**Background**

Rehabilitation clinics retrain walking after a stroke or a spinal cord injury. Two therapists now move the patient's legs by hand; they tire within minutes, and no two steps match. A small firm that builds to order for single clinics needs a stationary gait trainer: a harness holds the patient over a treadmill while a powered exoskeleton moves hips and knees. It expects to build 60 a year.

**Goals**

- Take patients up to 135 kg and 1.85 m: hips 800 to 950 mm above the soles, hip to knee 350 to 450 mm, pelvis 300 to 420 mm broad.
- Walk at up to 3 km/h on a free surface of at least 480 by 1,000 mm.
- Move the hips 45° forward and 20° back, and the knees from straight to 70°.
- Carry up to half the body weight while the pelvis rises and falls 50 mm. If the legs give way, the patient sinks 120 mm at most.
- Receive a patient in a wheelchair up to 650 mm wide, pushed by an attendant, and lift or lower them through at least 550 mm.
- Let one attendant lower and free the patient without power.

**Constraints**

- In use: 2.9 by 1.8 m of floor, under a 2.9 m ceiling. More floor is free during boarding.
- Walking surface at most 150 mm high; mass at most 550 kg; no floor anchors.
- 230 V, 2,000 W; IEC 60601-1.
- Therapists sit beside both legs. Patient and therapist can each stop the machine.
- Handrails adjust through at least 200 mm and together carry the patient's full weight.
- Gaps between moving covers stay at least 25 mm wide, for fingers.

## Design

## What the patient's weight and boarding decide

The hoist and both rails must carry 1,350 N. A wheelchair has to reach the belt, so the legs must leave the way in. The machine must also follow a pelvis that moves at every step.

| Choice | Taken | Rejected, and why |
|---|---|---|
| Harness support | One column behind the right hip, 815 mm arm | Two-column portal. One column sees 1,350 N × 855 mm = 1.15 kN m, or 20 MPa in its two 100 × 50 × 4 tubes; its bending lowers the arm's tip 3.5 mm. A second column gains little. |
| Boarding | Legs on a gate that swings 110° | Fixed legs, entry from the front. The chair would have to cross a 245 mm high hood. |
| Weight relief | Springs | Counterweight. 68 kg of plates takes the machine past 550 kg. At 1.7 steps a second their inertia adds ±190 N; the springs add ±62 N. |
| Pelvis height | Parallelogram | Vertical slide. 440 N hung 300 mm ahead of bushes 200 mm apart drags with about 130 N. A pivot under 2,600 N drags with 4 N at the hips. |
| Joint drive | Ball screw and lever in the leg's plane | Motor on the joint's axis. At the widest setting it would reach 320 + 34 + 115 = 469 mm from the centre; the handrail's inner face is at 425 mm. |

The column's shell starts about 300 mm behind the hips, and its 136 mm high foot cover about level with them, so a therapist can sit on either side, ahead of that cover.

## A harness that gives, then catches

The rope runs from the winch down round a moving sheave, up over the arm and down to the spreader bar. Two 5 N/mm springs press the sheave down, and an electric cylinder sets their preload. With the sheave at its lowest and full preload they are 170 mm short of free length: 2 × 5 × 170 / 2 = 850 N in the rope. Half of 135 kg is 662 N.

The sheave's yoke travels 50 mm, which is 100 mm at the harness, and then meets rubber-faced steel catches. The winch keeps it in mid travel, so a collapsing patient normally sinks 50 mm.

## Legs that weigh nothing

The legs and pelvis frame weigh about 440 N. A 2,200 N gas spring acts 96 mm from the upper arm's pivot: 2,200 × 96 / 480 = 440 N of lift at mid stroke, drifting from 480 N at the lowest point to 390 N at the highest. The hips can stand 721 to 1,064 mm above the belt, and a star knob locks them for boarding. The price is an arc: centred on 800 mm, a 50 mm rise moves the hips about 17 mm along the belt.

One handwheel turns a right- and left-hand screw that moves both legs on two 25 mm rods. Thigh and shank telescope under hand clamps.

## Force on each axis

| Axis | Needed | Available |
|---|---|---|
| Hip | Straight leg at 45°: (13.5 kg × 0.20 m + 8 kg × 0.71 m) × 9.81 × 0.71 = 58 N m, plus the machine's leg and acceleration | 1.27 N m × 2π / 4 mm × 0.9 = 1,795 N, on 52 mm at the worst angle: 90 N m rated, 140 peak |
| Knee | 8 kg × 0.25 m × 9.81 × 0.94 = 18 N m, plus the same | 5 mm lead: 1,436 N on 46 mm: 65 N m rated, 120 peak |
| Belt | (0.3 friction + 0.15 push-off) × 1,350 N × 41 mm = 25 N m | 27 N m |
| Hoist | 1,350 N × 47 mm = 63 N m | 75 N m, 295 mm/s |
| Relief | 2 × 5 × 220 mm = 2,200 N | 3,500 N |

At top belt speed a stride is estimated to ask 230°/s of the hip and 325°/s of the knee, still to be tested. The screws give 270 and 340. The machine's legs and the acceleration have still to be added to the torques needed; an axis that then falls short needs a larger motor.

The hip's peak puts 140 / 0.052 = 2.7 kN on the rod, below its 5 kN load cell. Two 6004 bearings share it. In bending, the shank bar sees at most 120 N m / 2,180 mm³ = 55 MPa at its cross holes. If the calf cuff alone takes the peak, 120 / 0.138 = 870 N acts 133 mm to the side: 116 N m of twist, or about 97 MPa in all, against 6061-T6's yield of 240 MPa. The cuff's 16 mm S355 rod, though, would see 870 N × 144 mm / 402 mm³ = 311 MPa. How the cuffs share the load and what the rod and its slide endure must be worked out; both may have to be thicker. Stop pins end each joint's travel. The joints have no brakes, so the legs can be folded by hand without power.

## A low belt and tall drives

The belt lies 135 mm up, and the deck's underside is at 108 mm. The mains drives are 130 mm tall, so the mains electrics sit ahead of the front roller under the hood, behind a steel splash wall. The leg drives and the motion controller sit in the gate.

A fixed 1:12 ramp would be 1.64 m long and break the length limit in use. The ramp takes 610 mm and rises at 12.7°, too steep for an attendant to push a patient up.

## Gate and rails

The gate hangs on two spherical bearings 295 mm apart. Even with all of its estimated 104 kg at the free end, 104 × 9.81 × 0.9 m = 920 N m bends the 150 × 100 × 5 beam with only 9 MPa. A tapered index pin 150 mm from the hinge removes play.

At a rail's tip, 675 N gives 437 N m at the rail's pin hole, or 160 MPa in S355 even without the collar's help. The inner post sees about 112 MPa at its keyway.

## Materials and processes at 60 a year

| Pieces | Material | Process, and what it asks |
|---|---|---|
| Base, column, arm, gate | Mostly S235; the gate's pivot cheeks S355 | Sawn and laser-cut, welded. Gate lugs are reamed in line afterwards; spherical bearings absorb the brackets' weld pull. |
| Rollers | S235 tube, S355 journals | Welded, then crown and seats ground together |
| Joint cheeks, leg bars, parallel arms | 6061-T6 | Milled from plate, mostly from two sides |
| Cuff slides | 7075-T6 | Milled |
| Actuator blocks | C45 | Milled; steel for the trunnion seats |
| Inner posts | 42CrMo4 | Ground, chrome plated |
| Side covers; ramp | S355; 5052-H32 | Laser-cut; covers folded |
| Large covers | ABS | Vacuum formed on one-sided tools; walls lean for release, openings are routed |
| Joint caps, rope collar, dome | PETG | Printed |
| Deck | Plywood, phenolic facing | Routed |
| Pads; harness and cuffs | Foam; fabric | Moulded; cut and sewn |

Motors, drives, ball screws, gas springs, bearings, buckles and the relief cylinder are bought.

## Stopping and cables

A palm button on each rail and a pull cord behind the arm each open two channels. Either channel drops the contactor and the drives' torque. The cord also lifts the winch's brake by Bowden cable, and a centrifugal brake limits the descent.

Cables run under the right side cover, up the column and in slack loops round the gate's hinge. They follow the lower arm and loop over each hip. The left button's cord crosses under the rear step, leaves the left post's foot cover and is tied to post and rail, with slack between the two for the rail's travel. Each load cell's lead has a slack loop inside the shell: straight leads, cut for a hip at 18° and a knee at 25°, would be 40 and 20 mm short at full extension. An isolating transformer separates the machine from the mains.

## Assembly and service

Order: base frame, treadmill, electrics, base covers, outer posts, column and hoist, gate, then legs built on the bench, harness, rails and wiring. The endless belt goes on with deck and rollers slid through it. Later, a long key through two slots in the ramp tensions it. The column's rear shells come off with the gate in place.

## Check against the brief

| Target | Verdict |
|---|---|
| 135 kg | Still load met by calculation for column, hoist and arm (1,350 N × 815 mm / 39,200 mm³ = 28 MPa). The jolt of a caught fall has to be worked out for rope, arm and winch brake; deck, step and ramp to be tested |
| 1.85 m tall | Met: bar rises to 2,200 mm, head at 1,985 |
| Hip height, thigh, pelvis | Met: 721–1,064, 340–460, 263–473 mm |
| Speed, surface | Surface met: 534 × 1,120 mm between the light strips. The drive gives 3.7 km/h; to be tested under 135 kg, as its 2 N m of spare torque rests on an assumed friction |
| Knee motion | Met: 0–90° |
| Hip motion | Met: 55° forward. Back, the stops allow 25°, but the thigh hoop meets the pelvis strap 2.5° earlier: 25 − 2.5 = 22.5° |
| Half weight | Met: 850 N. At mid travel the least relief is 225 N, over half the weight of anyone under 46 kg. Springs 45 mm shorter would give 0 to 750 N there; this change stays open |
| 120 mm sink | To be tested: 100 mm at most, plus twice the buffers' squeeze and the give of rope, arm and harness, which must stay within 20 mm |
| Wheelchair | Width met: 742 mm. Push missed: 155 kg with the chair asks 334 N on the ramp, and wheels outside the belt climb a 12 mm lip. The chair could roll back on the attendant, so boarding needs a loose 1:12 ramp (126 N), which has to bridge the lip and clear the open gate |
| Lift | Met: 650 mm |
| Lowering and freeing without power | To be tested. The model opens the gate with the spreader bar raised, which needs power; how one attendant frees a patient with the bar lowered has to be worked out first |
| Floor, ceiling | Met: 2.60 × 1.62 m, 2.58 m high |
| Surface height | Met: 143 mm at the rear step, which leaves 7 mm for levelling |
| Mass | Estimated at 496 kg, to be weighed: the 54 kg left must also cover what is still to be drawn |
| No anchors | Eight levelling feet; tipping with the gate open to be tested |
| 2,000 W | To be tested: all joints at rated torque (about 1,400 W) and the belt at 25 N m (620 W) would together exceed it. The controller therefore holds legs and belt together to 1,650 W by slowing both, which may cost a heavy patient some pace. If the draw falls with the pace, 3 km/h asks 1,400 × 3 / 3.8 + 620 × 3 / 3.7 = 1,608 W. Whether losses and electronics keep within the other 350 W is to be tested before the first patient walks |
| IEC 60601-1 | To be tested |
| Therapist access, stops | Met: patient and both therapists reach a palm button. The cord alone would not serve the left-hand therapist: it ends 1.93 m above the floor, out of reach from a seat, and also lowers the patient |
| Handrails | Travel met: 240 mm. Load met by calculation for tube and inner post; the bonded joints are to be tested |
| Finger gaps | Missed: 25 mm holds from 70 mm off the hip's axis outward, but nearer in the gap narrows to 5 mm with the shortest thigh at full extension. The shells must be cut back there by 25 − 5 = 20 mm; how to cover what this bares is to be worked out |

## Still to be drawn

The model below has neither of these yet, and release waits for both:

- The cut-back hip and thigh shells, with a cover for what they bare.
- The boarding ramp.

design.py (build123d, millimetres) builds the pieces and their assembly, and ends with product, the parts list, where each made piece names the folder of its shop programs. Its other words: bodies: what moves as one, the first standing still; joins: how the copies of a body hold; joints: a tree, each at 0 in the pose drawn; stops: copies that meet at the end of a range; loops: pins that close a linkage; couples: gears, screws, belts and cables; springs: their two ends; cables: drawn only; order: each copy with the way it comes from, and how far; show: about six seconds of the product at work; carries: the load of its use; yearly: how many are made in a year; spec: the ratings, loads, sizes and flows of such a product; drives: what moves each axis; tools: tool points with their payload. Part 1 of 6:

FILE: design.py
"""Gait rehabilitation trainer: treadmill, hoist column, swinging pelvis carrier and two powered legs.

x is the patient's left, -y forward, z up. The hips lie over the origin.
"""

import math
from contextlib import contextmanager
from functools import cache

from build123d import *


CUT, KEEP = Mode.SUBTRACT, Mode.INTERSECT
SIDES = {"left": 1, "right": -1}
BOTH = (1, -1)


def polar(radius, angle, centre=(0, 0)):
    return centre[0] + radius * math.cos(math.radians(angle)), centre[1] + radius * math.sin(math.radians(angle))


def corners(a, b, centre=(0, 0)):
    return [(centre[0] + i * a, centre[1] + j * b) for i in BOTH for j in BOTH]


# Fasteners. Every thread in the legs, the carrier, the hoist and the belt drive goes in with medium threadlocker, hand screws apart.
PITCH = {3: 0.5, 4: 0.7, 5: 0.8, 6: 1, 8: 1.25, 10: 1.5, 12: 1.75, 16: 2}
CLEAR = {3: 3.4, 4: 4.5, 5: 5.5, 6: 6.6, 8: 9, 10: 11, 12: 13.5, 16: 17.5}
CAP_HEAD = {3: (5.5, 2.5), 4: (7, 3), 5: (8.5, 4), 6: (10, 5), 8: (13, 6), 10: (16, 8), 16: (24, 14)}  # ISO 4762: head, key
HEX_HEAD = {8: (13, 5.3)}  # ISO 4017: across flats, height
BUTTON_HEAD = {4: (7.6, 2.5), 5: (9.5, 3), 6: (10.5, 4), 8: (14, 5)}  # ISO 7380: head, key
PILLAR_STUD = {3: 6, 4: 6, 5: 10, 6: 12}
RIVET_NUT, RIVET_GRIP = {5: 7, 6: 9, 8: 11, 10: 13}, 5  # their holes, and the depth at which their thread starts
LEAD_IN, BEARING_PRESS = 0.5, 0.02

# Materials and finishes
STEEL, C45, STAINLESS = "mild steel S235", "steel C45", "stainless steel 304"
ALU, ALU_SHEET, ABS, PETG, POM, CLOTH = "aluminium 6061-T6", "aluminium 5052-H32", "ABS", "PETG", "acetal (POM)", "fabric"
S355, HARD_ALU = "structural steel S355", "aluminium 7075-T6"
WHITE, GREY, DARK, BLACK = "#f4f5f7 paint", "#97a3b6 paint", "#3c3f46 paint", "#17181b paint"
WHITE_PLASTIC, BLACK_PLASTIC, AMBER, WEBBING = "#f4f5f7 plastic", "#17181b plastic", "#ffab2e plastic", "black fabric"
SILVER, BRIGHT, ZINC, EARTH_WIRE = "aluminium", "stainless steel", "zinc steel", "#8fb021 plastic"

# Base and treadmill
BASE_HALF, RUN_HALF, SKIRT_Z, COVER_TOP, BELT_TOP = 400, 270, 12, 155, 135
SIDE_Y, COVER_WALL = (-680, 700), 3
WALL_PLAY = 0.06  # a formed wall's tolerance, left under what is fixed to it
RIM_GAP = 0.3  # a formed shell's rim is trimmed this far short of the seam
RAIL_X, RAIL_Z, RAIL_Y = 358, (18, 58), (-1165, 765)  # 80 x 40 x 4 tube
CROSS_Y = (-1125, -835, -300, 180, 600)
FOOT_Y, BUFFER_Y, SIDE_SCREW_Y = (-1080, -180, 660), (-620, -110, 400), (-640, -330, -40, 330)
BUFFER_X, DECK_HALF, DECK_Y, DECK_Z, DECK_FACING = 345, 365, (-690, 465), (108, 133), 1
ROLLER_Y, ROLLER_Z, ROLLER_D, ROLLER_HALF, BELT_HALF = (-740, 520), 93, 80, 300, 280
ROLLER_BORE, ROLLER_SKIM, ROLLER_CROWN, CROWN_HALF = 74, 0.1, 0.3, 150  # the ends taper, which centres the belt
BLOCK_X, BLOCK_BOLT, BLOCK_FOOT = (322, 348), 48, 76
BLOCK_MID = sum(BLOCK_X) / 2
TAKE_UP, TAKE_UP_BOLTS, TAKE_UP_EAR = (-5, 25), (-55, 75), (97, 111)  # the rear roller's travel takes up 2.2 % of the belt's length
SLEEVE_TOP = BLOCK_FOOT + 0.05
TENSION_Y = ROLLER_Y[1] + TAKE_UP_EAR[1] + TAKE_UP[1] + 6
BLOCK_BOLT_Y = [ROLLER_Y[0] + k * BLOCK_BOLT for k in BOTH] + [ROLLER_Y[1] + y for y in TAKE_UP_BOLTS]
DRIVE_CENTRES, MOTOR_RISE = 149.9, 15  # a 480-8M belt on 20 and 25 teeth
BELT_MOTOR = (ROLLER_Y[0] - math.sqrt(DRIVE_CENTRES ** 2 - MOTOR_RISE ** 2), ROLLER_Z + MOTOR_RISE)
MOTOR_PLATE_X, DRIVE_X, GEARBOX_D, PILOT_DEPTH = (336, 346), 352, 80, 3.5
MOTOR_SLIDE = (-4, 8)  # forward to tension the belt, back to put it on
JACK_AT, JACK_LUG = (MOTOR_PLATE_X[0] - 15, BELT_MOTOR[1]), 10
JACK_Y = BELT_MOTOR[0] + GEARBOX_D / 2 + MOTOR_SLIDE[1] + 1
DRIVE_WIDTH, DRIVE_KEY = 38, (6, 28, 3.5)  # DIN 6885 A key 6 x 6 x 28, 3.5 deep in its shaft
GEARBOX_SCREWS = [polar(35, a, BELT_MOTOR) for a in (45, 135, 225, 315)]  # 80 mm planetary gearbox: 70 mm circle, 60 mm pilot
KEY_PROUD = DRIVE_KEY[0] - DRIVE_KEY[2]
DRIVE_PULLEYS = (49.6, 62.3)  # 8 mm pitch, 20 and 25 teeth
HOOD_TOP, HOOD_NOSE, HOOD_CROWN, HOOD_HALF, HOOD_DRAFT = 245, -1217, (-1112, -752), 404, 3
HOOD_SCREW_Y, HOOD_SCREW_Z, VENT_X = (-1110, -990), 85, range(260, 350, 26)
STEP_Y, STEP_Z, STEP_SCREWS = (442, 770), 138, corners(376, 110, (0, 600))
RAMP_END, CURB_TOP, CURB_SCREWS = 1380, 170, [(y, 38) for y in (736, 754)]
STEP_TOP = STEP_Z + 5
STEP_RIBS = (ROLLER_Y[1] + TAKE_UP[1] + ROLLER_D / 2 + 15, 745)  # 10 behind the belt at its full take-up
RAMP_RIBS, REST_X, KEY_PORT = (30, 280), 308, 12
TRAY_THICK = 4
TRAY_Z, TRAY_SCREWS = 58, [(-295, -1125), (295, -1125), (-295, -835), (20, -835)]
TRAY_TOP = TRAY_Z + TRAY_THICK

# Electrical tray: x, y and length along y of each unit
UNITS = {"transformer": (-205, -985, 200), "leg supply": (-45, -1000, 200), "logic supply": (265, -1050, 100), "belt drive": (180, -1045, 150),
         "hoist drive": (110, -1045, 150), "contactor": (42, -1085, 80), "relief fuse": (24, -935, 60)}
BOARD_AT, BOARD_SIZE = (-140, -830), (110, 66)
BOARD_HOLES = corners(BOARD_SIZE[0] / 2 - 5, BOARD_SIZE[1] / 2 - 5)
TERMINALS = {"stop button": (-34, 24), "pull switch": (-15, 24), "lights": (2, 24), "fans": (15, 24), "torque off": (34, 24),
             "supply": (36, -24), "contactor": (12, -24), "controller": (-22, -24), "left stop button": (-40, 0)}
INLET_X, INLET_Y, INLET_Z = -190, -1168, 86
INLET_SCREWS = [(INLET_X + x, INLET_Y + 22) for x in (-62, 62)]
MAINS_EARTH, TRAY_EARTH, RAIL_EARTH = (-290, -1095), (-290, -1070), (-372, -1070)
WALL_Y, WALL_TOP, WALL_GROMMET = -790, 238, (-138, 175)
FANS, FAN_SIZE, FAN_DEPTH = [(x, 192) for x in (-20, 200)], 80, 25
FAN_SCREWS = corners(35.75, 35.75)  # 80 mm fan: 71.5 mm between its holes

# Posts and handrails
POST = (448, 558)
POST_D, POST_BORE, INNER_POST, POST_TOP = 76, 70, 45, 688
POST_SKIRT = (46, 60)  # radius at its foot, height
SOLE_TOP, FLANGE_TOP, FOOT_TOP = 43, 55, 136
POST_BOLTS, FOOT_PILLARS = corners(28, 52), [(78, 0), (-16, 100)]
FOOT_CORD = (440, 470)  # where the left stop button's cord leaves the foot cover
HANDRAIL_Z, HANDRAIL_DROP, HEAD_Z = 1038, 240, (952, 1074)
INNER_POST_Z, INNER_WALL, PISTON_Z = (380, 1002), 7.5, 395
KEY_Z, KEY_Y, KEY_LENGTH, KEY_WIDTH, KEYWAY = 655, (18.7, 28.7), 60, 12, 12.04
KEYWAY_Y = (KEY_Y[0] - 0.2, KEY_Y[1] + 0.1)
HEAD_SCREWS, RELEASE_Y = [(0, HEAD_Z[0] + z) for z in (14, 36)], 465
RELEASE_Z, RELEASE_BACK, SHEATH_STOP = (HANDRAIL_Z - 17, HANDRAIL_Z + 17), 10, (-38, HANDRAIL_Z + 10)  # the release head in the post head
ROD_TIP, VALVE_PIN = RELEASE_Z[0] + 10, 5
SLEEVE_END, COLLAR_END = 190, 135
RAIL_PIN = (0, (SLEEVE_END + COLLAR_END) / 2)
HANDRAIL_D, HANDRAIL_START, HANDRAIL_KNEE, HANDRAIL_RISE, HANDRAIL_BEND, HANDRAIL_RADIUS, HANDRAIL_ROLL = 45, 250, -195, 410, 45, 140, 44
STOP_Y, STOP_SADDLE, STOP_TOP, STOP_HALF = -100, 27, 52, 42
STOP_SCREWS, STOP_BOX_SCREWS, STOP_CORD = corners(31, 20), corners(35, 10), (-30, 0)

# Column: u points from the seam of its shells toward the rope, v to the rear side
ROPE_Y, REACH, COLUMN_TURN = -35, 815, -36
COLUMN = Pos(*polar(-REACH, COLUMN_TURN, (0, ROPE_Y))) * Rot(0, 0, COLUMN_TURN)


def on_floor(u, v):
    return tuple((COLUMN * Pos(u, v)).position)[:2]


NECK_Z, KNEE_Z, ARM_RISE, ARM_TIP = 2055, 2230, 12.5, 825
ARM = Pos(0, 0, KNEE_Z) * Rot(0, -ARM_RISE, 0)
FACE_HALF, FACE_FLAT, FACE_DEPTH = 175, 100, 45  # grey shells
BACK_HALF, BACK_FLAT, BACK_DEPTH, ARM_DEPTH = 180, 92, 218, 158  # white shells
RING_AT, RING_SIZE, RING_WIDTH = 470, (370, 95), 11
MAST_U, MAST_V, MAST_Z = -40, 105, (63, 2290)  # two 100 x 50 x 4 tubes
BOOM_V, BOOM_N, BOOM_S = 60, 40, (-75, 850)  # two 100 x 40 x 3 tubes
FOOT_BOLTS = [(u, k * v) for u, v in ((-27, 152), (-112, 105), (-180, 68), (-180, 24)) for k in BOTH]
SOLE_FEET, PLINTH_PILLARS = [on_floor(-140, k * 60) for k in BOTH], [(-440, 665), on_floor(210, 50)]
SOLE_EARTH, FOOT_EARTH, RISER_EARTH = (110, -55), (-20, -55), (-100, -46)
MAGNET_STRAP, FACE_STRAPS, NECK_STRAP = 160, (1480, 1980), 2110
BACK_SEAM, LOWER_STRAPS, UPPER_STRAPS = 900, (226, 640), (1100, 2050)  # each shell comes off with the gate in place
SOFFIT_STRAPS, ROOF_STRAPS = (200, 700), (220, 660)
BLOCK_SCREWS, STRAP_PILLARS = [(0, k * 25) for k in BOTH], [(0, k * 36) for k in BOTH]
BRACKET_Z, CORD_EXIT, CORD_NOTCH = (529, 824), (-10, -175, 698), 20
DOME, DOME_Z, DOME_D, PULL_STEM = (505, 295), 2352, 160, 62
DOME_SCREWS = [polar(66, a) for a in (30, 150, 270)]

# Hoist and weight relief
SHEAVE_R, ROPE_D, RELIEF_U, RELIEF_V = 60, 6, -55, 47
SHELF_Z = (200, 930, 1550)
GUARD_U, GUARD_HALF, GUARD_Z, GUARD_TIES = (-130, -126), 62, (BRACKET_Z[1] + 20, SHELF_Z[2]), (880, 970, 1230)
ROD_SHIM, SHEAVE_SHIM = 3, 1.5  # as drawn; each pack is made up to the gap that the welded column leaves
YOKE_Z, YOKE_AXLE = (215, 380), 305
YOKE_TRAVEL, YOKE_EAR, CATCH_V, CATCH_BUFFER = 50, 25, (58, 78), 10  # 100 mm at the harness: the pelvis's rise and fall in a stride
CATCH_Z = YOKE_Z[0] + YOKE_EAR + YOKE_TRAVEL
SPRING_FITTED, SPRING_FREE, SPRING_GUIDE, RELIEF_STROKE = 440, 460, 230, 150
SPRING_PLATE_Z = YOKE_Z[1] + SPRING_FITTED
RELIEF_RODS = [(RELIEF_U, k * RELIEF_V) for k in BOTH]
CYLINDER_SCREWS = corners(22, 22, (RELIEF_U, 0))
DRUM_R, DRUM_V = 47, (-72, -12)
FERRULE, FERRULE_AT, ROPE_SLOT = (12, 18), -30, 13
WINCH = (RELIEF_U - SHEAVE_R + DRUM_R, SHELF_Z[2] + 70)
WINCH_SCREWS = corners(40, 30, (WINCH[0], 34))
SHEAVE_S = [(u + BOOM_N * math.sin(math.radians(ARM_RISE))) / math.cos(math.radians(ARM_RISE)) for u in (RELIEF_U + 2 * SHEAVE_R, REACH - SHEAVE_R)]
KEEPERS = [polar(SHEAVE_R + 10, a, (s, BOOM_N)) for s, a in zip(SHEAVE_S, (150, 34))]
HOIST_LIMITS, COLLAR_HEIGHT, COLLAR_BORE = (-200, 450), 52, 46
FAIRLEAD_DEPTH, FAIRLEAD_THICK, FAIRLEAD_BORE, FAIRLEAD_SCREWS = 26, 10, 16, [(k * 18, 0) for k in BOTH]
# Where the plumb rope crosses the fairlead's throat and the collar's lip, along the sloping arm
FAIRLEAD_S, COLLAR_S = (round((REACH - depth * math.sin(math.radians(ARM_RISE))) / math.cos(math.radians(ARM_RISE)))
                        for depth in (FAIRLEAD_DEPTH + FAIRLEAD_THICK / 2, FACE_DEPTH + COLLAR_HEIGHT))
ROPE_OUTLET = (0, ROPE_Y, KNEE_Z + REACH * math.tan(math.radians(ARM_RISE)) - FAIRLEAD_DEPTH - FAIRLEAD_THICK / 2)

# Spreader bar and harness
BAR_Z, BAR_SIZE, HOOK = 2000, (480, 180, 34), (185, 66)
VEST, VEST_Z, VEST_CORNER, VEST_GAP = (168, 112), (1130, 1470), 50, 42
WAIST_TOP, CHEST_Z, STRAP_LEAN, STRAP_LENGTH = 1235, 1370, 9.5, 660
STRAP_SLANT, ADJUSTER_DROP, BUCKLE_SLOT, LOOP_X, LOOP_BUCKLE_Z = (50, 365), 250, 22, 45, 1085
STRAP_OUT = VEST[1] - HOOK[1] + 2
STRAP_TILT = math.degrees(math.atan2(STRAP_OUT - 4, STRAP_SLANT[1] - STRAP_SLANT[0]))
CLIP_TOP, CLIP_LENGTH, CLIP_RADIUS, CLIP_GATE, ANCHOR_DROP = -26.98, 92, 19, 30, 30

# Gate: a cantilever behind the patient that swings about a hinge on the column's back
HINGE_U = -285
HINGE = on_floor(HINGE_U, 0)
GATE_SWING, HINGE_LOBE, LUG_LOBE, PEG_RADIUS, HINGE_BALL = 110, 68, 57, 39, 11
LATCH_RADIUS, LATCH_ANGLE, LATCH_LOBE, LATCH_STROKE = 150, 45, 26, 17
LATCH_AT, LATCH_TAPER = polar(LATCH_RADIUS, LATCH_ANGLE), (15.98, 13, 14)
LUG_Z, LUG = (550, 845), 15
GATE_Y, GATE_DEPTH, GATE_Z, TOWER_HALF, TOWER_TOP = 880, 80, (540, 870), 88, 1345
BEAM_Z, BEAM_TOP, BEAM_X = LUG_Z[0] + LUG + 75, LUG_Z[0] + LUG + 150, (HINGE[0] + 50, 60)
BEAM_SECTION, SADDLE_LEG, SADDLE_FOOT = (100, 150, 5), 18, BEAM_Z - 50
GATE_WINDOW = 54
GATE_PILLARS = [(x, BEAM_Z) for x in (-760, -380)] + [(44, BEAM_Z + z) for z in (-20, 60)]
GATE_DRAFT, RIB_Z, HATCH_AT = 6, 746, (-16, 1231)
HATCH_SCREWS = [(HATCH_AT[0], HATCH_AT[1] + k * 26) for k in BOTH]
GATE_TRAY_SCREWS = [(x, GATE_Y) for x in (-790, -465, -70)]
GATE_TRAY_Z = BEAM_TOP + 10
GATE_TRAY_TOP = GATE_TRAY_Z + TRAY_THICK
LEG_DRIVES, CONTROLLER_X, GATE_EARTH = (-130, -220, -310, -400), -590, (-765, 838)

# Parallelogram: pivots as (y, z)
UPPER_PIVOT, LOWER_PIVOT, ARM_RUN = (920, 1275), (800, 880), (-480, -50)
UPPER_END, LOWER_END = ((y + ARM_RUN[0], z + ARM_RUN[1]) for y, z in (UPPER_PIVOT, LOWER_PIVOT))
FLOAT_LIMITS, FLOAT_STOP = (-23, 19), 50  # the hips stand 720 to 1065 above the belt; the legs ask for 745 to 965
GAS_TOP, GAS_FOOT, GAS_STROKE = (830, 1240), (912, 900), (-42, 38)
ARM_HALF, PLATE_IN, PLATE_OUT = 19.5, 20, 30
PIVOT_BUSH, PIN_END = 15, PLATE_OUT + 0.3  # a pin's screw seats on the pin and leaves the plates free
ARM_LENGTH, ARM_SLOPE = math.hypot(*ARM_RUN), math.degrees(math.atan(ARM_RUN[1] / ARM_RUN[0]))
ARM_COVER_SCREWS, ARM_KNOB = [(0, -170), (0, -370)], (-300, -8)
STAY_PIN, STAY_X, KNOB_X = (790, 810), (30.5, 35.5), 59

# Pelvis frame
ROD_RISE = 120  # guide rods above the hips
GUIDE_Y, WIDTH_SCREW_Y = (210, 320), 265
WIDTH_LIMITS, WIDTH_BUSH, WIDTH_LEAD = (-15, 90), 50, 4  # the hip pads stand 263 to 473 apart, and the handwheel passes inside the handrail
SHORT_BUSH, WHEEL_SCREW = 20, 26
BACK_POST_Y, BACK_POST_Z = (240, 280), (1195, 1480)
POST_SCREWS = [(260, 1212), (260, 1247)]
PAD_Y, PAD_SIZE, PAD_Z = 175, (160, 290, 45), (1385, 985)  # back pad and seat pad
PAD_STALK_SCREWS = [(14, 0), (-14, 0)]
PAD_DEPTH, STALK_D, PAD_CLAMP_Y = (-60, 5), 20, (260, 218)  # each pad's face lies 66 to 131 behind the hips
SEAT_SCREWS = [(PAD_CLAMP_Y[1], PAD_Z[1] + k * 23) for k in BOTH]
PELVIS_STRAP_X, PELVIS_STRAP_SCREWS = 59, (45, 70)

# Legs
HIP_Z, LEG_X = 1040, 230
END_X = LEG_X + WIDTH_LIMITS[1] + WIDTH_BUSH // 2
THIGH, THIGH_LIMITS = 420, (340, 460)
SHANK, SHANK_LIMITS = 380, (300, 400)
HIP_LIMITS, KNEE_LIMITS = (-25, 55), (0, 90)
POSE = {"left": (0, 25), "right": (18, 5)}  # flexion of hip and knee
FORK, CHEEK, CHEEK_BOSS, HUB = 20, 28, 34, 19.8  # from the leg's plane: a cheek's inner and outer face, its bearing's boss, a hub's face
JOINT_BEARING = (42, 12)
LEVER, LEVER_LOBE, LEVER_FORK, PIN_RECESS = 70, 13, 16.4, 4
HIP_PIN, KNEE_PIN = polar(LEVER, -64), polar(LEVER, 135)
HIP_TRUNNION, KNEE_TRUNNION = (309, 16), (-66, 308)
HIP_HUB, KNEE_HUB = 24, 25
HIP_STOP, KNEE_STOP, OVERRUN = 34, 62, 2  # two pins end each joint's travel, with the ball nut still on its screw
ENCODER_SCREWS, ENCODER_TURN = [(27, 7), (27, -7)], {"hip": -10, "knee": 110}
THIGH_BAR, THIGH_BAR_END, THIGH_CLAMP = 15.8, -285, -270  # half depth, lower end and clamp screw below the hip
GIB_IN, GIB_OUT, GIB_Z = 16, 28, (59, 228)
GIB_SCREWS = [(22, z) for z in (72, 135, 195)]
SLIDE_SCREWS = [(y, 52) for y in (188, 220, 252)]
SHANK_BAR, SHANK_BAR_END, SHANK_CLAMP = 12.4, -305, -265
TICK_PITCH, TICK_WIDTH, TICK_DEPTH = 10, 1, 0.3
SLIDER_HALF, SLIDER_Z = 22.5, (-320, -245)
SLIDE_SEAT, SLIDE_THICK = 1.4, 12
LIFTER_Z, CALF_Z, ANKLE_Z, THIGH_CUFF_Z, HOLDER_Z = -100, -138, -302, 158, 214
LIFTER_Y, LIFTER_SPAN, LIFTER_DROP, LIFTER_SPRING = -146, 58, 150, 104
SLING_HALF, HEEL_Y, HEEL_Z, INSTEP, FOOT_SLOT = LIFTER_SPAN + 4, 205, -27, (-26, 14), 14  # the shoe's straps, from the springs' lower eyes
LIMB_X = 133  # from the leg's plane to the middle of the patient's leg
THIGH_CUFF, CALF_CUFF, SHANK_CUFF = 74, 64, 58  # half widths as drawn, at girths of 460, 400 and 360; their straps let them out
CUFF_FLAT, CUFF_THICK, CUFF_GAP, HOOP_THICK, CUFF_ROD = 16, 5, 30, 3, 16
STRAP_WIDTH, STRAP_THICK, STRAP_TAIL, BUCKLE_BAR = 60, 2, 180, (9, -6)
BUCKLE_TURN = 30  # from a cuff's front toward the other leg
CUFF_SCREWS, CUFF_PLATE, CUFF_SQUEEZE, CUFF_LINER = corners(9, 13), 4, 1, 9
CLAMP_SCREW = 20  # from a cuff rod to the screw of its split clamp
HOLDER_SCREWS = [(x, HOLDER_Z) for x in (-7, 7)]

# Leg shells: points (y, z) of the rim and of the flat crown.
# From 70 mm off the hip's axis outward the two stay a finger's 25 mm apart, even with the shortest thigh fully extended.
SHELL_HALF, SHELL_WALL = 55.5, 2.5
THIGH_SHELL = (((-20, -80), (-22, -48)), ((25, -48), (10, -30)), ((42, 5), (25, 4)), ((40, 80), (20, 78)), ((40, 160), (20, 155)),
               ((34, 215), (12, 203)), ((-2, 262), (-22, 243)), ((-33, 306), (-53, 280)), ((-44, 348), (-68, 308)), ((-84, 364), (-88, 321)),
               ((-135, 358), (-110, 314)), ((-167, 322), (-122, 286)), ((-177, 250), (-124, 232)), ((-172, 160), (-117, 158)),
               ((-152, 60), (-101, 72)), ((-118, -25), (-80, 2)), ((-72, -72), (-54, -38)))
HIP_SHELL = (((-36, 0), (-6, 0)), ((-22, -30), (4, -17)), ((22, -41), (36, -23)), ((90, -68), (98, -38)), ((170, -102), (174, -65)),
             ((250, -118), (248, -78)), ((325, -110), (310, -74)), ((374, -78), (347, -52)), ((383, -10), (355, -6)), ((371, 56), (345, 36)),
             ((320, 84), (305, 54)), ((230, 90), (226, 57)), ((130, 80), (132, 48)), ((38, 54), (48, 30)), ((-20, 30), (6, 17)))
THIGH_PILLARS, HIP_PILLARS = [(0, 80), (-6, 205), (-46, 252)], [(52, 2), (160, 8), (262, 8)]
HIP_CAP, SCALE_WINDOW, LOOP_ENTRY = (105, 12), (4, 140), (-126, 332)
# The encoders' cables enter the outer shell ahead of the end plate, which they pass at any hip width; the motor's lead enters the inner one.
HIP_ENTRIES, MOTOR_ENTRY, CABLE_X = [(140, 39), (70, 24)], (288, 44), 41
HIP_PAD, HIP_PAD_Y = 100, -8
THIGH_SCOOP = ((-40, -22, 9), (-80, 150, 400), (-78, 298, 12), (-113, 298, 14), (-111, 150, 430), (-64, -22, 9))
HIP_SCOOP, SCOOP_DEPTH = ((125, -39, 9), (245, -75, 220), (338, -54, 14), (338, -20, 12), (245, -34, 260), (125, -16, 9)), 3
SEAM_ROWS, SEAM_LEAN, SEAM_SCREW = (12, 14), 7.8, 8  # two screws close each thigh's shells at the front

# Ball-screw actuator: z runs from the trunnions to the rod end, the motor lies toward +y
MOTOR_Y, MOTOR_FACE, MOTOR_LENGTH = 60, -2, 115
MOTOR_SCREWS = [polar(35, a) for a in (45, 135, 225, 315)]  # 60 mm servo flange: 70 mm circle, 50 mm pilot
MOTOR_LEAD, BELT_TAKE_UP = (38.5, 0, 84), 1
TRUNNION_D, TRUNNION_X = 10, 10
BLOCK_Z, THRUST_Z = (-10, 24), 8
CAP_SCREWS = corners(14.5, 14.5)
PULLEY_Z, PULLEY_D, PULLEY_LENGTH, PULLEY_SCREW = -12, 30.7, 20, 16.5  # HTD 5M, 20 teeth
SCREW_LEAD, SCREW_END = {"hip": 4, "knee": 5}, 178
# Torques at the lever's least favourable angle; the drives limit the peak. A stride at 3.8 km/h asks 230 degrees a second of the hip and 325 of the knee.
RATINGS = {"hip": {"rated": 90, "peak": 140, "speed": 270}, "knee": {"rated": 65, "peak": 120, "speed": 340}}
ROD_END, LOAD_CELL, PUSH_TUBE, BALL_NUT = 43, 20, 121, 42


# ---------------------------------------------------------------- Sketches and features

AXES = {"X": Vector(1, 0, 0), "Y": Vector(0, 1, 0), "Z": Vector(0, 0, 1)}


def direction(way):
    return AXES[way[1]] * (1 if way[0] == "+" else -1) if isinstance(way, str) else Vector(way).normalized()


def across(axis, at):
    """The sketch plane square to an axis. Its coordinates are (y, z), (x, z) or (x, y)."""
    return {"X": Plane.YZ.offset(at), "Y": Plane.XZ.offset(-at), "Z": Plane.XY.offset(at)}[axis]


def rimmed(arcs):
    """The face inside a ring of arcs (start, middle, end) joined by straight lines."""
    edges = []
    for (start, middle, end), following in zip(arcs, arcs[1:] + arcs[:1]):
        if (end - start).length > 1e-6:
            edges.append(Edge.make_three_point_arc(start, middle, end))
        if (following[0] - end).length > 1e-6:
            edges.append(Edge.make_line(end, following[0]))
    return Face(Wire(edges))


def shifted(points, gap, closed=True):
    """Corners (x, y, radius) moved to their left by gap."""
    spots, out = [Vector(p[0], p[1]) for p in points], []
    for k, p in enumerate(points):
        into, away = (spots[k] - spots[k - 1]).normalized(), (spots[(k + 1) % len(spots)] - spots[k]).normalized()
        if not closed:
            into, away = (away if k == 0 else into), (into if k == len(spots) - 1 else away)
        spot = spots[k] + AXES["Z"].cross(into + away) * (gap / (1 + into.dot(away)))
        radius = p[2] - math.copysign(1, into.cross(away).Z) * gap if len(p) > 2 and p[2] else 0
        out.append((spot.X, spot.Y, radius))
    return out


def outline(points, inset=0):
    """A polygon, counter-clockwise, whose corners (x, y, radius) may be rounded."""
    points, arcs = shifted(points, inset), []
    spots = [Vector(x, y) for x, y, _ in points]
    for k, (spot, (_, _, radius)) in enumerate(zip(spots, points)):
        back, on = (spots[k - 1] - spot).normalized(), (spots[(k + 1) % len(spots)] - spot).normalized()
        half = math.radians(back.get_angle(on)) / 2
        middle = spot + (back + on).normalized() * (radius / math.sin(half) - radius) if radius else spot
        arcs.append((spot + back * (radius / math.tan(half)), middle, spot + on * (radius / math.tan(half))))
    return rimmed(arcs)


def lobes(*circles):
    """A taut outline, counter-clockwise round circles (x, y, radius). A negative radius is a hollow."""
    pairs = zip(circles, circles[1:] + circles[:1])
    normals = [math.degrees(math.atan2(b[1] - a[1], b[0] - a[0]) - math.acos((a[2] - b[2]) / math.dist(a[:2], b[:2]))) for a, b in pairs]
    arcs = []
    for k, (x, y, radius) in enumerate(circles):
        sweep = (normals[k] - normals[k - 1]) % math.copysign(360, radius)
        arcs.append([Vector(polar(radius, normals[k - 1] + sweep * share, (x, y))) for share in (0, 0.5, 1)])
    return rimmed(arcs)


def rect(a0, a1, b0, b1, radius=0):
    (a0, a1), (b0, b1) = sorted((a0, a1)), sorted((b0, b1))
    return outline([(a0, b0, radius), (a1, b0, radius), (a1, b1, radius), (a0, b1, radius)])


def slot(a, b, width):
    return lobes((*a, width / 2), (*b, width / 2))


def arc_slot(centre, radius, start, end, width):
    side = lambda r, *angles: [Vector(polar(r, a, centre)) for a in angles]
    tip = lambda at, first: [Vector(polar(width / 2, first + a, polar(radius, at, centre))) for a in (0, 90, 180)]
    middle = (start + end) / 2
    return rimmed([side(radius + width / 2, start, middle, end), tip(end, end), side(radius - width / 2, end, middle, start), tip(start, start + 180)])


def strip(points, thickness):
    """The section of a bent sheet: it lies to the left of the line through the corners (x, y, radius)."""
    return outline(list(points) + shifted(points, thickness, closed=False)[::-1])


def prism(sketch, axis, a, b, mode=Mode.ADD):
    faces = sketch if isinstance(sketch, list) else [sketch]
    extrude([across(axis, min(a, b)) * face for face in faces], abs(b - a), dir=AXES[axis], mode=mode)


def block(x0, x1, y0, y1, z0, z1, radius=0, mode=Mode.ADD):
    prism(rect(x0, x1, y0, y1, radius), "Z", z0, z1, mode)


def boss(d, axis, a, b, at=((0, 0),), mode=Mode.ADD):
    prism([Pos(*p) * Face(Wire.make_circle(d / 2)) for p in at], axis, a, b, mode)


def holes(d, axis, a, b, at=((0, 0),)):
    boss(d, axis, a, b, at, CUT)


def turned(*profile, mode=Mode.ADD):
    """A profile of (radius, z, corner radius) revolved about Z."""
    revolve(Plane.XZ * outline(profile), Axis.Z, mode=mode)


def seat(d, axis, mouth, floor, at=((0, 0),)):
    """A fitting bore with a lead-in chamfer at its mouth."""
    holes(d, axis, mouth, floor, at)
    inward = AXES[axis] * math.copysign(1, floor - mouth)
    add([Solid.make_cone(d / 2 + LEAD_IN, d / 2, LEAD_IN, Plane(across(axis, mouth).from_local_coords(p), z_dir=inward)) for p in at], mode=CUT)


def shaft(*steps):
    """A stepped shaft along Z from lengths (d, z0, z1), chamfered at both ends."""
    profile = [(d / 2, z) for d, z0, z1 in steps for z in (z0, z1)]
    (r0, z0), (r1, z1) = profile[0], profile[-1]
    turned((0, z0), (r0 - LEAD_IN, z0), (r0, z0 + LEAD_IN), *profile[1:-1], (r1, z1 - LEAD_IN), (r1 - LEAD_IN, z1), (0, z1))


def sleeve(bore, d, z0, z1):
    turned((bore / 2, z0), (d / 2, z0), (d / 2, z1), (bore / 2, z1))


def ring(bore, d, length):
    with BuildPart() as p:
        sleeve(bore, d, 0, length)
    return p.part


def box_tube(a, b, wall, axis, start, end):
    prism(rect(-a / 2, a / 2, -b / 2, b / 2, 2 * wall), axis, start, end)
    prism(rect(wall - a / 2, a / 2 - wall, wall - b / 2, b / 2 - wall, wall), axis, start, end, CUT)


def hexagon(flats, z0, z1, mode=Mode.ADD):
    prism(outline([polar(flats / math.sqrt(3), 60 * k) for k in range(6)]), "Z", z0, z1, mode)


def eye(d, wire, centre, axis):
    add(Solid.make_torus(d / 2, wire / 2, Plane(centre, z_dir=AXES[axis])))


def belt_loop(wheels, thickness, axis, a, b):
    prism(lobes(*[(x, y, r + thickness) for x, y, r in wheels]), axis, a, b)
    prism(lobes(*wheels), axis, a, b, CUT)


def tub(plan, height, edge, wall=0, skirt=0, draft=3):
    """A drafted body on z = 0 with a rounded top edge. With wall: the room inside it, which runs skirt below the rim."""
    with BuildPart() as p:
        extrude(Plane.XY.offset(-skirt) * outline(plan, wall - skirt * math.tan(math.radians(draft))), height - wall + skirt, taper=draft)
        fillet(p.faces().sort_by(Axis.Z)[-1].edges(), edge - wall)
    return p.part


def pebble(rows, height, wall=0, skirt=0):
    """A sculpted body that rises from a rim on z = 0 to a flat crown. Each row is a point of the rim and its point of the crown.
    With wall: the room inside it, which runs skirt below the rim."""
    count = len(rows)
    curves = [Edge.make_spline([Vector(row[k]) for row in rows], periodic=True, parameters=list(range(count + 1))).geom_adaptor() for k in (0, 1)]

    def skin(t, z):
        rim, crown = (Vector(curve.Value(t % count)) for curve in curves)
        return rim + (crown - rim) * (0.12 * z / height + 0.88 * (z / height) ** 4) + Vector(0, 0, z)

    def under_skin(t, level):
        z = level
        for _ in range(4 if wall else 1):
            normal = (skin(t + 0.01, z) - skin(t - 0.01, z)).cross(skin(t, z + 0.1) - skin(t, z - 0.1)).normalized()
            z = level + wall * normal.Z
        spot = skin(t, z) - normal * wall
        return Vector(spot.X, spot.Y, level)

    levels = [-skirt + (height - wall + skirt) * share for share in (0, 0.2, 0.4, 0.57, 0.71, 0.83, 0.92, 1)]
    sections = [Edge.make_spline([under_skin(k / 2, z) for k in range(2 * count)], periodic=True, parameters=list(range(2 * count + 1))) for z in levels]
    return Solid.make_loft([Wire([edge]) for edge in sections])


# ---------------------------------------------------------------- Bill of materials

PIECES = {}


def listed(**entry):
    def enter(make):
        make = cache(make)
        make.title = make.__name__[5:].replace("_", " ").capitalize()
        PIECES[make.title] = entry if "bought" in entry else {"folder": make.__name__[5:], **entry}
        return make
    return enter


def made(material, finish, **more):
    return listed(material=material, finish=finish, **more)


def bought(name, finish=BRIGHT, **more):
    return listed(bought=name, finish=finish, **more)


def tapped(d, axis, a, b, at=((0, 0),), pitch=None, male=False):
    spot = lambda p, along: list(across(axis, along).from_local_coords(p))
    return [{"male": male, "d": d, "pitch": pitch or PITCH[d], "from": spot(p, a), "to": spot(p, b)} for p in at]


def stud(d, a, b, pitch=None):
    return tapped(d, "Z", a, b, pitch=pitch, male=True)


# ---------------------------------------------------------------- Standard parts

PLUG_LENGTH = {12: 24, 23: 60, "power": 16, "signal": 12, "sensor": 5}  # round plugs by their thread, latching plugs by their kind
PLUG_NOSE = {"power": (30, 14, 8), "signal": (14, 10, 8), "sensor": (7, 4, 4)}


def sockets(ports):
    """The threads of a unit's round sockets. A port is the kind of its plug, the way it faces and its middle."""
    return [{"male": False, "d": d, "pitch": 1, "from": list(at), "to": list(Vector(at) - direction(way) * 5)} for d, way, *at in ports.values()]


def port_plane(way, *at):
    return Plane(at, x_dir=AXES["X"] if abs(direction(way).Z) > 0.5 else AXES["Z"].cross(direction(way)), z_dir=direction(way))


def plug_nose(kind, inset=0):
    """The section of a latching plug. One corner is cut off as its key."""
    a, b, _ = (size / 2 for size in PLUG_NOSE[kind])
    return outline([(-a, -b), (a, -b), (a, b / 2), (a - b / 2, b), (-a, b)], inset)


def socket_holes(ports):
    for kind, way, *at in ports.values():
        section, depth = (plug_nose(kind), PLUG_NOSE[kind][2]) if kind in PLUG_NOSE else (Face(Wire.make_circle(kind / 2)), 5)
        extrude(port_plane(way, *at) * section, depth, dir=-direction(way), mode=CUT)


def round_plug(d):
    with BuildPart() as p:
        shaft((d, -4, 0), (d + 4, 0, 10), (d + 2.5, 10, PLUG_LENGTH[d]))
    return p.part


def latching_plug(kind):
    with BuildPart() as p:
        prism(plug_nose(kind), "Z", -PLUG_NOSE[kind][2], PLUG_LENGTH[kind])
    return p.part


@bought("keyed screw-lock plug M12 x 1", BLACK_PLASTIC, grams=14, threads=stud(12, 0, -4, 1))
def make_keyed_plug():
    return round_plug(12)


@bought("keyed servo power plug M23 x 1, 630 V 28 A: three phases, earth and two brake poles", ZINC, grams=110, threads=stud(23, 0, -4, 1))
def make_motor_plug():
    return round_plug(23)


@bought("coded power plug with locking clip, four poles at 7.62 mm, 630 V 41 A", "#3f9b55 plastic", material="PA6", grams=18)
def make_power_plug():
    return latching_plug("power")


@bought("coded, shielded signal plug with locking clip, up to ten poles, 30 V 2 A", BLACK_PLASTIC, material="PA6", grams=5)
def make_signal_plug():
    return latching_plug("signal")


@bought("keyed sensor plug with locking clip, four poles at 1.25 mm, 50 V 1 A", WHITE_PLASTIC, material="PA6", grams=0.3)
def make_sensor_plug():
    return latching_plug("sensor")


PLUGS = {12: make_keyed_plug, 23: make_motor_plug, "power": make_power_plug, "signal": make_signal_plug, "sensor": make_sensor_plug}


@made("rubber", "black rubber")
def make_signal_grommet():
    """Fills a 24 mm notch and grips its cable. It is slit with a knife to go on."""
    with BuildPart() as p:
        block(-12, 12, -10, 10, -10, 10, 2)
        holes(6, "Z", -10, 10)
    return p.part


STANDARDS = {"Cap screw": "ISO4762", "Button screw": "ISO7380", "Sunk screw": "ISO10642", "Set screw": "ISO4026", "Hex screw": "ISO4017", "Dowel": "ISO2338"}


def sized(title):
    kind, size = title.rsplit(" ", 1)
    return kind, size, *map(int, size.lstrip("M").split("x"))


@cache
def make_standard(title):
    kind, _, d, length = sized(title)
    with BuildPart() as p:
        if kind == "Cap screw":
            head, key = CAP_HEAD[d]
            turned((0, -length), (d / 2, -length), (d / 2, 0), (head / 2, 0), (head / 2, d), (0, d))
            hexagon(key, d / 2, d, CUT)
        elif kind == "Button screw":
            head, key = BUTTON_HEAD[d]
            turned((0, -length), (d / 2, -length), (d / 2, 0), (head / 2, 0), (head / 2, 0.15 * d), (d / 2, 0.55 * d), (0, 0.55 * d))
            hexagon(key, 0.2 * d, d, CUT)
        elif kind == "Sunk screw":
            turned((0, -length), (d / 2, -length), (d / 2, -0.62 * d), (1.12 * d, 0), (0, 0))
            hexagon(BUTTON_HEAD[d][1], -0.4 * d, 0, CUT)
        elif kind == "Hex screw":
            flats, height = HEX_HEAD[d]
            boss(d, "Z", -length, 0)
            hexagon(flats, 0, height)
        elif kind == "Set screw":
            boss(d, "Z", -length, 0)
            hexagon(d / 2, -d / 2, 0, CUT)
        elif kind == "Dowel":
            shaft((d, 0, length))
        elif kind == "Pillar":
            hexagon(d + 3, 0, length)
            boss(d, "Z", -PILLAR_STUD[d], 0)
            holes(d, "Z", length - min(12, length - 2), length)
        elif kind == "End washer":
            sleeve(d + 0.4, length, 0, 2)
        elif kind == "Rivet nut":  # without the bulge that setting raises behind the wall
            r, bore = RIVET_NUT[d] / 2, d / 2 + 0.3
            turned((d / 2, -length), (r, -length), (r, -LEAD_IN), (r + LEAD_IN, 0), (bore, 0), (bore, -RIVET_GRIP), (d / 2, -RIVET_GRIP))
    return p.part


def enter_standard(title):
    kind, size, d, length = sized(title)
    if kind == "Pillar":
        threads = stud(d, 0, -PILLAR_STUD[d]) + tapped(d, "Z", length, length - min(12, length - 2))
        PIECES[title] = {"bought": f"hexagon spacer {size}, male and female", "material": STEEL, "finish": ZINC, "threads": threads}
    elif kind == "End washer":
        PIECES[title] = {"bought": f"large washer {d}.4 x {length} x 2", "material": STEEL, "finish": ZINC}
    elif kind == "Rivet nut":
        PIECES[title] = {"bought": f"knurled blind rivet nut {size}, small head", "material": STEEL, "finish": ZINC, "threads": tapped(d, "Z", -RIVET_GRIP, -length)}
    else:
        PIECES[title] = {"bought": f"{STANDARDS[kind]} {size}"}


# ---------------------------------------------------------------- Base frame and treadmill

def base_rail(s):
    with BuildPart() as p:
        box_tube(80, 40, 4, "Y", *RAIL_Y)
        seat(RIVET_NUT[10], "Z", -20, 0, [(0, y) for y in FOOT_Y])
        seat(RIVET_NUT[8], "Z", 20, 0, [(s * (BUFFER_X - RAIL_X), y) for y in BUFFER_Y] + [(s * (BLOCK_MID - RAIL_X), y) for y in BLOCK_BOLT_Y])
        seat(RIVET_NUT[6], "Z", 20, 0, [(x - s * RAIL_X, y) for x, y in STEP_SCREWS if x * s > 0])
        holes(4, "X", 0, s * 40, [(y, 0) for y in side_screws(s)])
        seat(RIVET_NUT[6], "X", s * 40, 0, [(y, 0) for y, _ in CURB_SCREWS])
        if s < 0:
            holes(4, "Z", 0, 20, [(RAIL_EARTH[0] + RAIL_X, RAIL_EARTH[1])])
    return p.part


def side_screws(s):
    return SIDE_SCREW_Y if s > 0 else SIDE_SCREW_Y[:-1]


@made(STEEL, DARK)
def make_left_base_rail():
    return base_rail(1)


@made(STEEL, DARK)
def make_right_base_rail():
    return base_rail(-1)


@made(STEEL, DARK)
def make_cross_member():
    with BuildPart() as p:
        box_tube(60, 30, 3, "X", 40 - RAIL_X, RAIL_X - 40)
        seat(RIVET_NUT[5], "Z", 15, 0, [(x, 0) for x in sorted({x for x, _ in TRAY_SCREWS})])
    return p.part


def at_post(s, points):
    return [(s * (POST[0] + x), POST[1] + y) for x, y in points]


@made(STEEL, DARK)
def make_outrigger():
    x, y = RAIL_X + 40, POST[1]
    with BuildPart() as p:
        prism(outline([(x, y - 135), (545, y - 55, 15), (545, y + 55, 15), (x, y + 135)]), "Z", RAIL_Z[0], SOLE_TOP)
        holes(10, "Z", 0, SOLE_TOP, at_post(1, POST_BOLTS))
        holes(5, "Z", 0, SOLE_TOP, at_post(1, FOOT_PILLARS))
    return p.part


@bought("levelling foot 50 with stud M10", "black rubber", grams=70, threads=stud(10, RAIL_Z[0], RAIL_Z[0] + 20))
def make_levelling_foot():
    with BuildPart() as p:
        turned((0, 0), (25, 0), (25, 8), (10, 13), (10, RAIL_Z[0]), (5, RAIL_Z[0]), (5, RAIL_Z[0] + 20), (0, RAIL_Z[0] + 20))
    return p.part


@bought("bonded buffer 40 x 50, M8 stud and socket", "black rubber", grams=110, threads=stud(8, 0, -23) + tapped(8, "Z", 50, 34))
def make_deck_buffer():
    with BuildPart() as p:
        shaft((8, -23, 0), (40, 0, 50))
        holes(8, "Z", 34, 50)
    return p.part


DECK_SCREWS = [(s * BUFFER_X, y) for s in BOTH for y in BUFFER_Y]


def deck_layer(low, top):
    with BuildPart() as p:
        block(-DECK_HALF, DECK_HALF, *DECK_Y, low, top, 12)
        holes(CLEAR[8], "Z", low, top, DECK_SCREWS)
    return p.part


@made("plywood", DARK)
def make_deck():
    return deck_layer(DECK_Z[0], DECK_Z[1] - DECK_FACING)


@made("bakelite", BLACK_PLASTIC)
def make_deck_facing():
    """Phenolic laminate, waxed where the belt slides"""
    return deck_layer(DECK_Z[1] - DECK_FACING, DECK_Z[1])


@bought("endless running belt 560 x 2770, PVC on polyester", "#34363b rubber", material="rubber")
def make_running_belt():
    with BuildPart() as p:
        belt_loop([(y, ROLLER_Z, ROLLER_D / 2) for y in ROLLER_Y], BELT_TOP - DECK_Z[1], "X", -BELT_HALF, BELT_HALF)
    return p.part


def crown_line():
    r = ROLLER_D / 2 - ROLLER_SKIM
    return [(r - ROLLER_CROWN, -ROLLER_HALF), (r, -CROWN_HALF), (r, CROWN_HALF), (r - ROLLER_CROWN, ROLLER_HALF)]


@made(STEEL, ZINC)
def make_roller_tube():
    with BuildPart() as p:
        turned((ROLLER_BORE / 2, -ROLLER_HALF), *crown_line(), (ROLLER_BORE / 2, ROLLER_HALF))
    return p.part


JOURNAL_SEAT, PULLEY_SEAT = (20.01, BLOCK_X[0], BLOCK_X[0] + 14), (18.99, BLOCK_X[0] + 14, DRIVE_X + DRIVE_WIDTH)


def key_outline(middle):
    width, length, _ = DRIVE_KEY
    return slot((0, middle - (length - width) / 2), (0, middle + (length - width) / 2), width)


def journal(*seats, stock):
    """Its seats are ground with the tube's crown, after welding."""
    shaft((ROLLER_BORE - 0.1, ROLLER_HALF - 25, ROLLER_HALF), (27, ROLLER_HALF, BLOCK_X[0]), *[(d + 2 * stock, a, b) for d, a, b in seats])


@made(S355, ZINC)
def make_roller_journal(stock=0):
    with BuildPart() as p:
        journal(JOURNAL_SEAT, stock=stock)
    return p.part


@made(S355, ZINC)
def make_drive_journal(stock=0):
    with BuildPart() as p:
        journal(JOURNAL_SEAT, PULLEY_SEAT, stock=stock)
        prism(key_outline(DRIVE_X + DRIVE_WIDTH / 2), "X", 9.5 - DRIVE_KEY[2], 11, CUT)
    return p.part


@bought("parallel key DIN 6885 A 6 x 6 x 28", material=C45)
def make_drive_key():
    with BuildPart() as p:
        prism(key_outline(0), "X", 0, DRIVE_KEY[0])
    return p.part


@bought("BEARING 6204")
def make_roller_outer_ring():
    return ring(29.2, 47, 14)


@bought("BEARING 6204")
def make_roller_inner_ring():
    return ring(20, 28.6, 14)


def bearing_block(front, rear):
    """A pedestal for a roller's bearing. Its foot starts at front and ends in the corners (y, z) of rear."""
    inner, outer = BLOCK_X
    prism(outline([*rear, (31, BLOCK_FOOT, 6), (31, 124, 6), (-31, 124, 6), (-31, BLOCK_FOOT, 6), (front, BLOCK_FOOT, 3), (front, RAIL_Z[1])]), "X", inner, outer)
    holes(40, "X", inner, outer, [(0, ROLLER_Z)])
    seat(47 - BEARING_PRESS, "X", inner, inner + 14, [(0, ROLLER_Z)])


@made(ALU, SILVER)
def make_bearing_block():
    with BuildPart() as p:
        bearing_block(-66, [(66, RAIL_Z[1]), (66, BLOCK_FOOT, 3)])
        holes(CLEAR[8], "Z", RAIL_Z[1], BLOCK_FOOT, [(BLOCK_MID, k * BLOCK_BOLT) for k in BOTH])
    return p.part

def take_up_slots(s):
    return [slot(*[(s * BLOCK_MID, y - end) for end in TAKE_UP], 12.1) for y in TAKE_UP_BOLTS]


def take_up_block(s):
    """Slides under two washers that stand on sleeves, so that its tension screw alone sets it"""
    (near, far), top = TAKE_UP_EAR, ROLLER_Z + 12
    with BuildPart() as p:
        bearing_block(-92, [(far, RAIL_Z[1]), (far, top, 3), (near, top, 3), (near, BLOCK_FOOT, 6)])
        prism(take_up_slots(1), "Z", RAIL_Z[1], BLOCK_FOOT, CUT)
        holes(8, "Y", near, far, [(BLOCK_MID, ROLLER_Z)])
        if s < 0:
            mirror(about=Plane.YZ, mode=Mode.REPLACE)
    return p.part


@made(ALU, SILVER)
def make_left_tension_block():
    return take_up_block(1)


@made(ALU, SILVER)
def make_right_tension_block():
    return take_up_block(-1)


@made(STAINLESS, BRIGHT)
def make_slide_sleeve():
    return ring(8.5, 12, SLEEVE_TOP - RAIL_Z[1])


@made(STEEL, DARK)
def make_tension_lug():
    with BuildPart() as p:
        prism(outline([(-11, RAIL_Z[1]), (45, RAIL_Z[1]), (14, ROLLER_Z + 14, 4), (-11, ROLLER_Z + 14, 4)]), "Y", -5, 7)
        holes(CLEAR[8], "Y", -5, 7, [(0, ROLLER_Z)])
    return p.part


def gearbox_slots(at, width):
    return [slot(*[(y + end, z) for end in MOTOR_SLIDE], width) for y, z in at]


def pilot_slot():
    return gearbox_slots([BELT_MOTOR], 60.2)[0]


@made(STEEL, DARK)
def make_motor_plate():
    """The gearbox's pilot and its four screws slide in slots."""
    (y, z), rear = BELT_MOTOR, JACK_Y + JACK_LUG + 10
    with BuildPart() as p:
        prism(outline([(y - 70, RAIL_Z[1]), (rear, RAIL_Z[1]), (rear, z + 45, 15), (y - 50, z + 45, 15)]), "X", *MOTOR_PLATE_X)
        prism(gearbox_slots([BELT_MOTOR], 26) + gearbox_slots(GEARBOX_SCREWS, CLEAR[6]), "X", *MOTOR_PLATE_X, CUT)
        prism(pilot_slot(), "X", MOTOR_PLATE_X[0], MOTOR_PLATE_X[0] + PILOT_DEPTH, CUT)
    return p.part


@made(STEEL, DARK)
def make_jack_lug():
    """Its screw pushes the gearbox forward until the belt has its tension"""
    x, z = JACK_AT
    with BuildPart() as p:
        prism(outline([(MOTOR_PLATE_X[0], z - 20), (MOTOR_PLATE_X[0], z + 20), (x - 12, z + 12, 5), (x - 12, z - 12, 5)]), "Y", 0, JACK_LUG)
        holes(8, "Y", 0, JACK_LUG, [JACK_AT])
    return p.part


BELT_PORTS = {"motor": (23, "-Z", 14, -16, -235), "feedback": (12, "-Z", 14, 20, -235)}
BELT_SERVO = "servo gear motor 230 V 750 W with 10:1 planetary gearbox and encoder"
FACE_SCREWS = [polar(35, a) for a in (45, 135, 225, 315)]


@bought(BELT_SERVO, BLACK, grams=4600, threads=tapped(6, "Z", 0, -14, FACE_SCREWS) + sockets(BELT_PORTS))
def make_belt_motor():
    with BuildPart() as p:
        shaft((GEARBOX_D, -90, 0), (60, 0, 3))
        block(-40, 40, -40, 40, -235, -90, 8)
        holes(20.1, "Z", -10, 3)
        holes(40.1, "Z", -60, -10)
        holes(6, "Z", -14, 0, FACE_SCREWS)
        socket_holes(BELT_PORTS)
    return p.part


@bought(BELT_SERVO, grams=500)
def make_belt_motor_shaft():
    with BuildPart() as p:
        shaft((40, -59.95, -10.05), (20, -10.05, 54))
        prism(key_outline(DRIVE_X - MOTOR_PLATE_X[0] + DRIVE_WIDTH / 2), "X", 0, 10 + KEY_PROUD)
    return p.part


def drive_pulley(d, bore):
    # Without its teeth
    with BuildPart() as p:
        r, b, w = d / 2, bore / 2, DRIVE_WIDTH
        turned((b, 0), (r + 2.5, 0), (r + 2.5, 3), (r, 3), (r, w - 3), (r + 2.5, w - 3), (r + 2.5, w), (b, w))
        block(0, b + KEY_PROUD + 0.3, -DRIVE_KEY[0] / 2, DRIVE_KEY[0] / 2, 0, w, mode=CUT)
        holes(5, "X", 0, r, [(0, w / 2)])
    return p.part


@bought("steel timing pulley 8M, 20 teeth, bore 20 with keyway", ZINC, grams=480, threads=tapped(5, "X", 24, 13, [(0, DRIVE_WIDTH / 2)]))
def make_belt_motor_pulley():
    return drive_pulley(DRIVE_PULLEYS[0], 20)


@bought("steel timing pulley 8M, 25 teeth, bore 19 with keyway", ZINC, grams=800, threads=tapped(5, "X", 30, 12.5, [(0, DRIVE_WIDTH / 2)]))
def make_roller_pulley():
    return drive_pulley(DRIVE_PULLEYS[1], 19)


@bought("toothed belt 480-8M-30 with carbon cords, 2500 N working pull", "black rubber", material="rubber", grams=75)
def make_drive_belt():
    with BuildPart() as p:
        belt_loop([(*BELT_MOTOR, DRIVE_PULLEYS[0] / 2), (ROLLER_Y[0], ROLLER_Z, DRIVE_PULLEYS[1] / 2)], 2.3, "X", DRIVE_X + 4, DRIVE_X + DRIVE_WIDTH - 4)
    return p.part


# ---------------------------------------------------------------- Base covers and ramp

def side_cover(s):
    with BuildPart() as p:
        prism(strip([(s * BASE_HALF, SKIRT_Z), (s * BASE_HALF, COVER_TOP, 5), (s * RUN_HALF, COVER_TOP, 4), (s * RUN_HALF, STEP_TOP)][::s], 2), "Y", *SIDE_Y)
        prism(rect(POST[1] - 145 if s > 0 else 60, SIDE_Y[1] + 10, 0, 80 if s > 0 else 120, 5), "X", s * 390, s * BASE_HALF, CUT)
        holes(CLEAR[4], "X", s * 390, s * BASE_HALF, [(y, sum(RAIL_Z) / 2) for y in side_screws(s)])
    return p.part


@made(S355, WHITE)
def make_left_side_cover():
    return side_cover(1)


@made(S355, WHITE)
def make_right_side_cover():
    return side_cover(-1)


@made("rubber", "black rubber")
def make_cover_rest():
    """Lies on the deck and carries a side cover that is stood on"""
    with BuildPart() as p:
        block(-20, 20, DECK_Y[0] + 20, STEP_Y[0] - 2, DECK_Z[1], COVER_TOP - 2, 3)
    return p.part


def light_strip(length, width):
    with BuildPart() as p:
        block(-length / 2, length / 2, -width / 2, width / 2, 0, 3)
    return p.part


@bought("amber LED strip 24 V 8 W, 1120 mm, self-adhesive", AMBER, grams=35)
def make_side_light():
    return light_strip(STEP_Y[0] - SIDE_Y[0] - 2, 8)


@bought("amber LED strip 24 V 4 W, 530 mm, self-adhesive", AMBER, grams=10)
def make_step_light():
    return light_strip(2 * RUN_HALF - 10, 4)


def hood_half(z):
    return HOOD_HALF - (z - SKIRT_Z) * math.tan(math.radians(HOOD_DRAFT))


def hood_body(wall=0, floor=SKIRT_Z):
    front, rear = HOOD_CROWN
    nose = HOOD_NOSE + (front - HOOD_NOSE) * (-40 - SKIRT_Z) / (HOOD_TOP - SKIRT_Z)
    tail = rear + (SIDE_Y[0] - rear) * (HOOD_TOP + 40) / (HOOD_TOP - COVER_TOP - 6)
    with BuildPart() as p:
        prism(outline([(nose, -40), (tail, -40), (rear, HOOD_TOP, 40), (front, HOOD_TOP, 30)], wall), "X", -420, 420)
        prism(outline([(k * hood_half(z), z) for k, z in ((-1, -40), (1, -40), (1, 300), (-1, 300))], wall), "Y", nose, tail, KEEP)
        fillet([e for e in p.edges() if abs(e.center().X) > 300 and e.center().Z > 0], 14 - wall)
        block(-420, 420, nose, tail, -50, floor, mode=CUT)
    return p.part


def hood_openings():
    """The mains inlet's notch and the vents in the nose, each with its depth from the rim."""
    vents = [(slot((x, HOOD_NOSE + 22), (x, HOOD_NOSE + 28), 14.5), 82) for x in VENT_X]
    return [(rect(INLET_X - 55, INLET_X + 55, HOOD_NOSE - 20, INLET_Y - 6, 12), 110 - SKIRT_Z)] + vents


def hood_screw(s, y):
    return facing((s, 0, math.tan(math.radians(HOOD_DRAFT))), s * hood_half(HOOD_SCREW_Z), y, HOOD_SCREW_Z)


@made(ABS, WHITE_PLASTIC)
def make_hood():
    with BuildPart() as p:
        add(hood_body())
        add(hood_body(COVER_WALL, 0), mode=CUT)
        block(-420, 420, SIDE_Y[0] - 1, 0, 0, HOOD_TOP, mode=CUT)
        for sketch, depth in hood_openings():
            prism(sketch, "Z", 0, SKIRT_Z + depth, CUT)
        with Locations(*[hood_screw(s, y) for s in BOTH for y in HOOD_SCREW_Y]):
            Hole(CLEAR[5] / 2, 6)
    return p.part


@made(STEEL, DARK)
def make_hood_tab():
    wall = lambda z: (hood_half(z) - COVER_WALL - 0.002, z)
    with BuildPart() as p:
        prism(strip([(RAIL_X, RAIL_Z[1]), (*wall(RAIL_Z[1]), 10), wall(HOOD_SCREW_Z + 14)], 5), "Y", -15, 15)
        with Locations(hood_screw(1, 0)):
            Hole(2.5, 10)
    return p.part


@made(S355, DARK)
def make_step_rib():
    with BuildPart() as p:
        prism(outline([(-300, -50, 10), (300, -50, 10), (320, -20, 5), (320, 0), (-320, 0), (-320, -20, 5)]), "Y", -3, 3)
    return p.part


@made(S355, DARK)
def make_rear_step():
    with BuildPart() as p:
        block(-394, 394, *STEP_Y, STEP_Z, STEP_TOP, 4)
        holes(CLEAR[6], "Z", STEP_Z, STEP_TOP, STEP_SCREWS)
    return p.part


RAMP_SLOPE = math.degrees(math.atan2(STEP_Z - 1, RAMP_END - STEP_Y[1]))


def key_line(along):
    """Where a long key on its way to a tension screw lies above the ramp's underside."""
    slope = math.radians(RAMP_SLOPE)
    return (ROLLER_Z - STEP_Z + 1) / math.cos(slope) + along * math.tan(slope)


@made(ALU_SHEET, DARK)
def make_ramp():
    """Two slots let a long key reach the belt's tension screws"""
    with BuildPart() as p:
        block(-RAIL_X - 40, RAIL_X + 40, 1, math.hypot(STEP_Z - 1, RAMP_END - STEP_Y[1]), 0, 6, 2)
        ends = [(height - key_line(0)) / math.tan(math.radians(RAMP_SLOPE)) for height in (-5, 11)]
        prism([slot(*[(s * BLOCK_MID, y) for y in ends], KEY_PORT) for s in BOTH], "Z", 0, 6, CUT)
    return p.part


@made(ALU_SHEET, DARK)
def make_ramp_rib():
    x = RAIL_X + 36
    with BuildPart() as p:
        prism(outline([(-x, -50, 10), (x, -50, 10), (x, 0), (-x, 0)]), "Y", -3, 3)
        holes(KEY_PORT + 2, "Y", -3, 3, [(s * BLOCK_MID, key_line(RAMP_RIBS[0])) for s in BOTH])
    return p.part
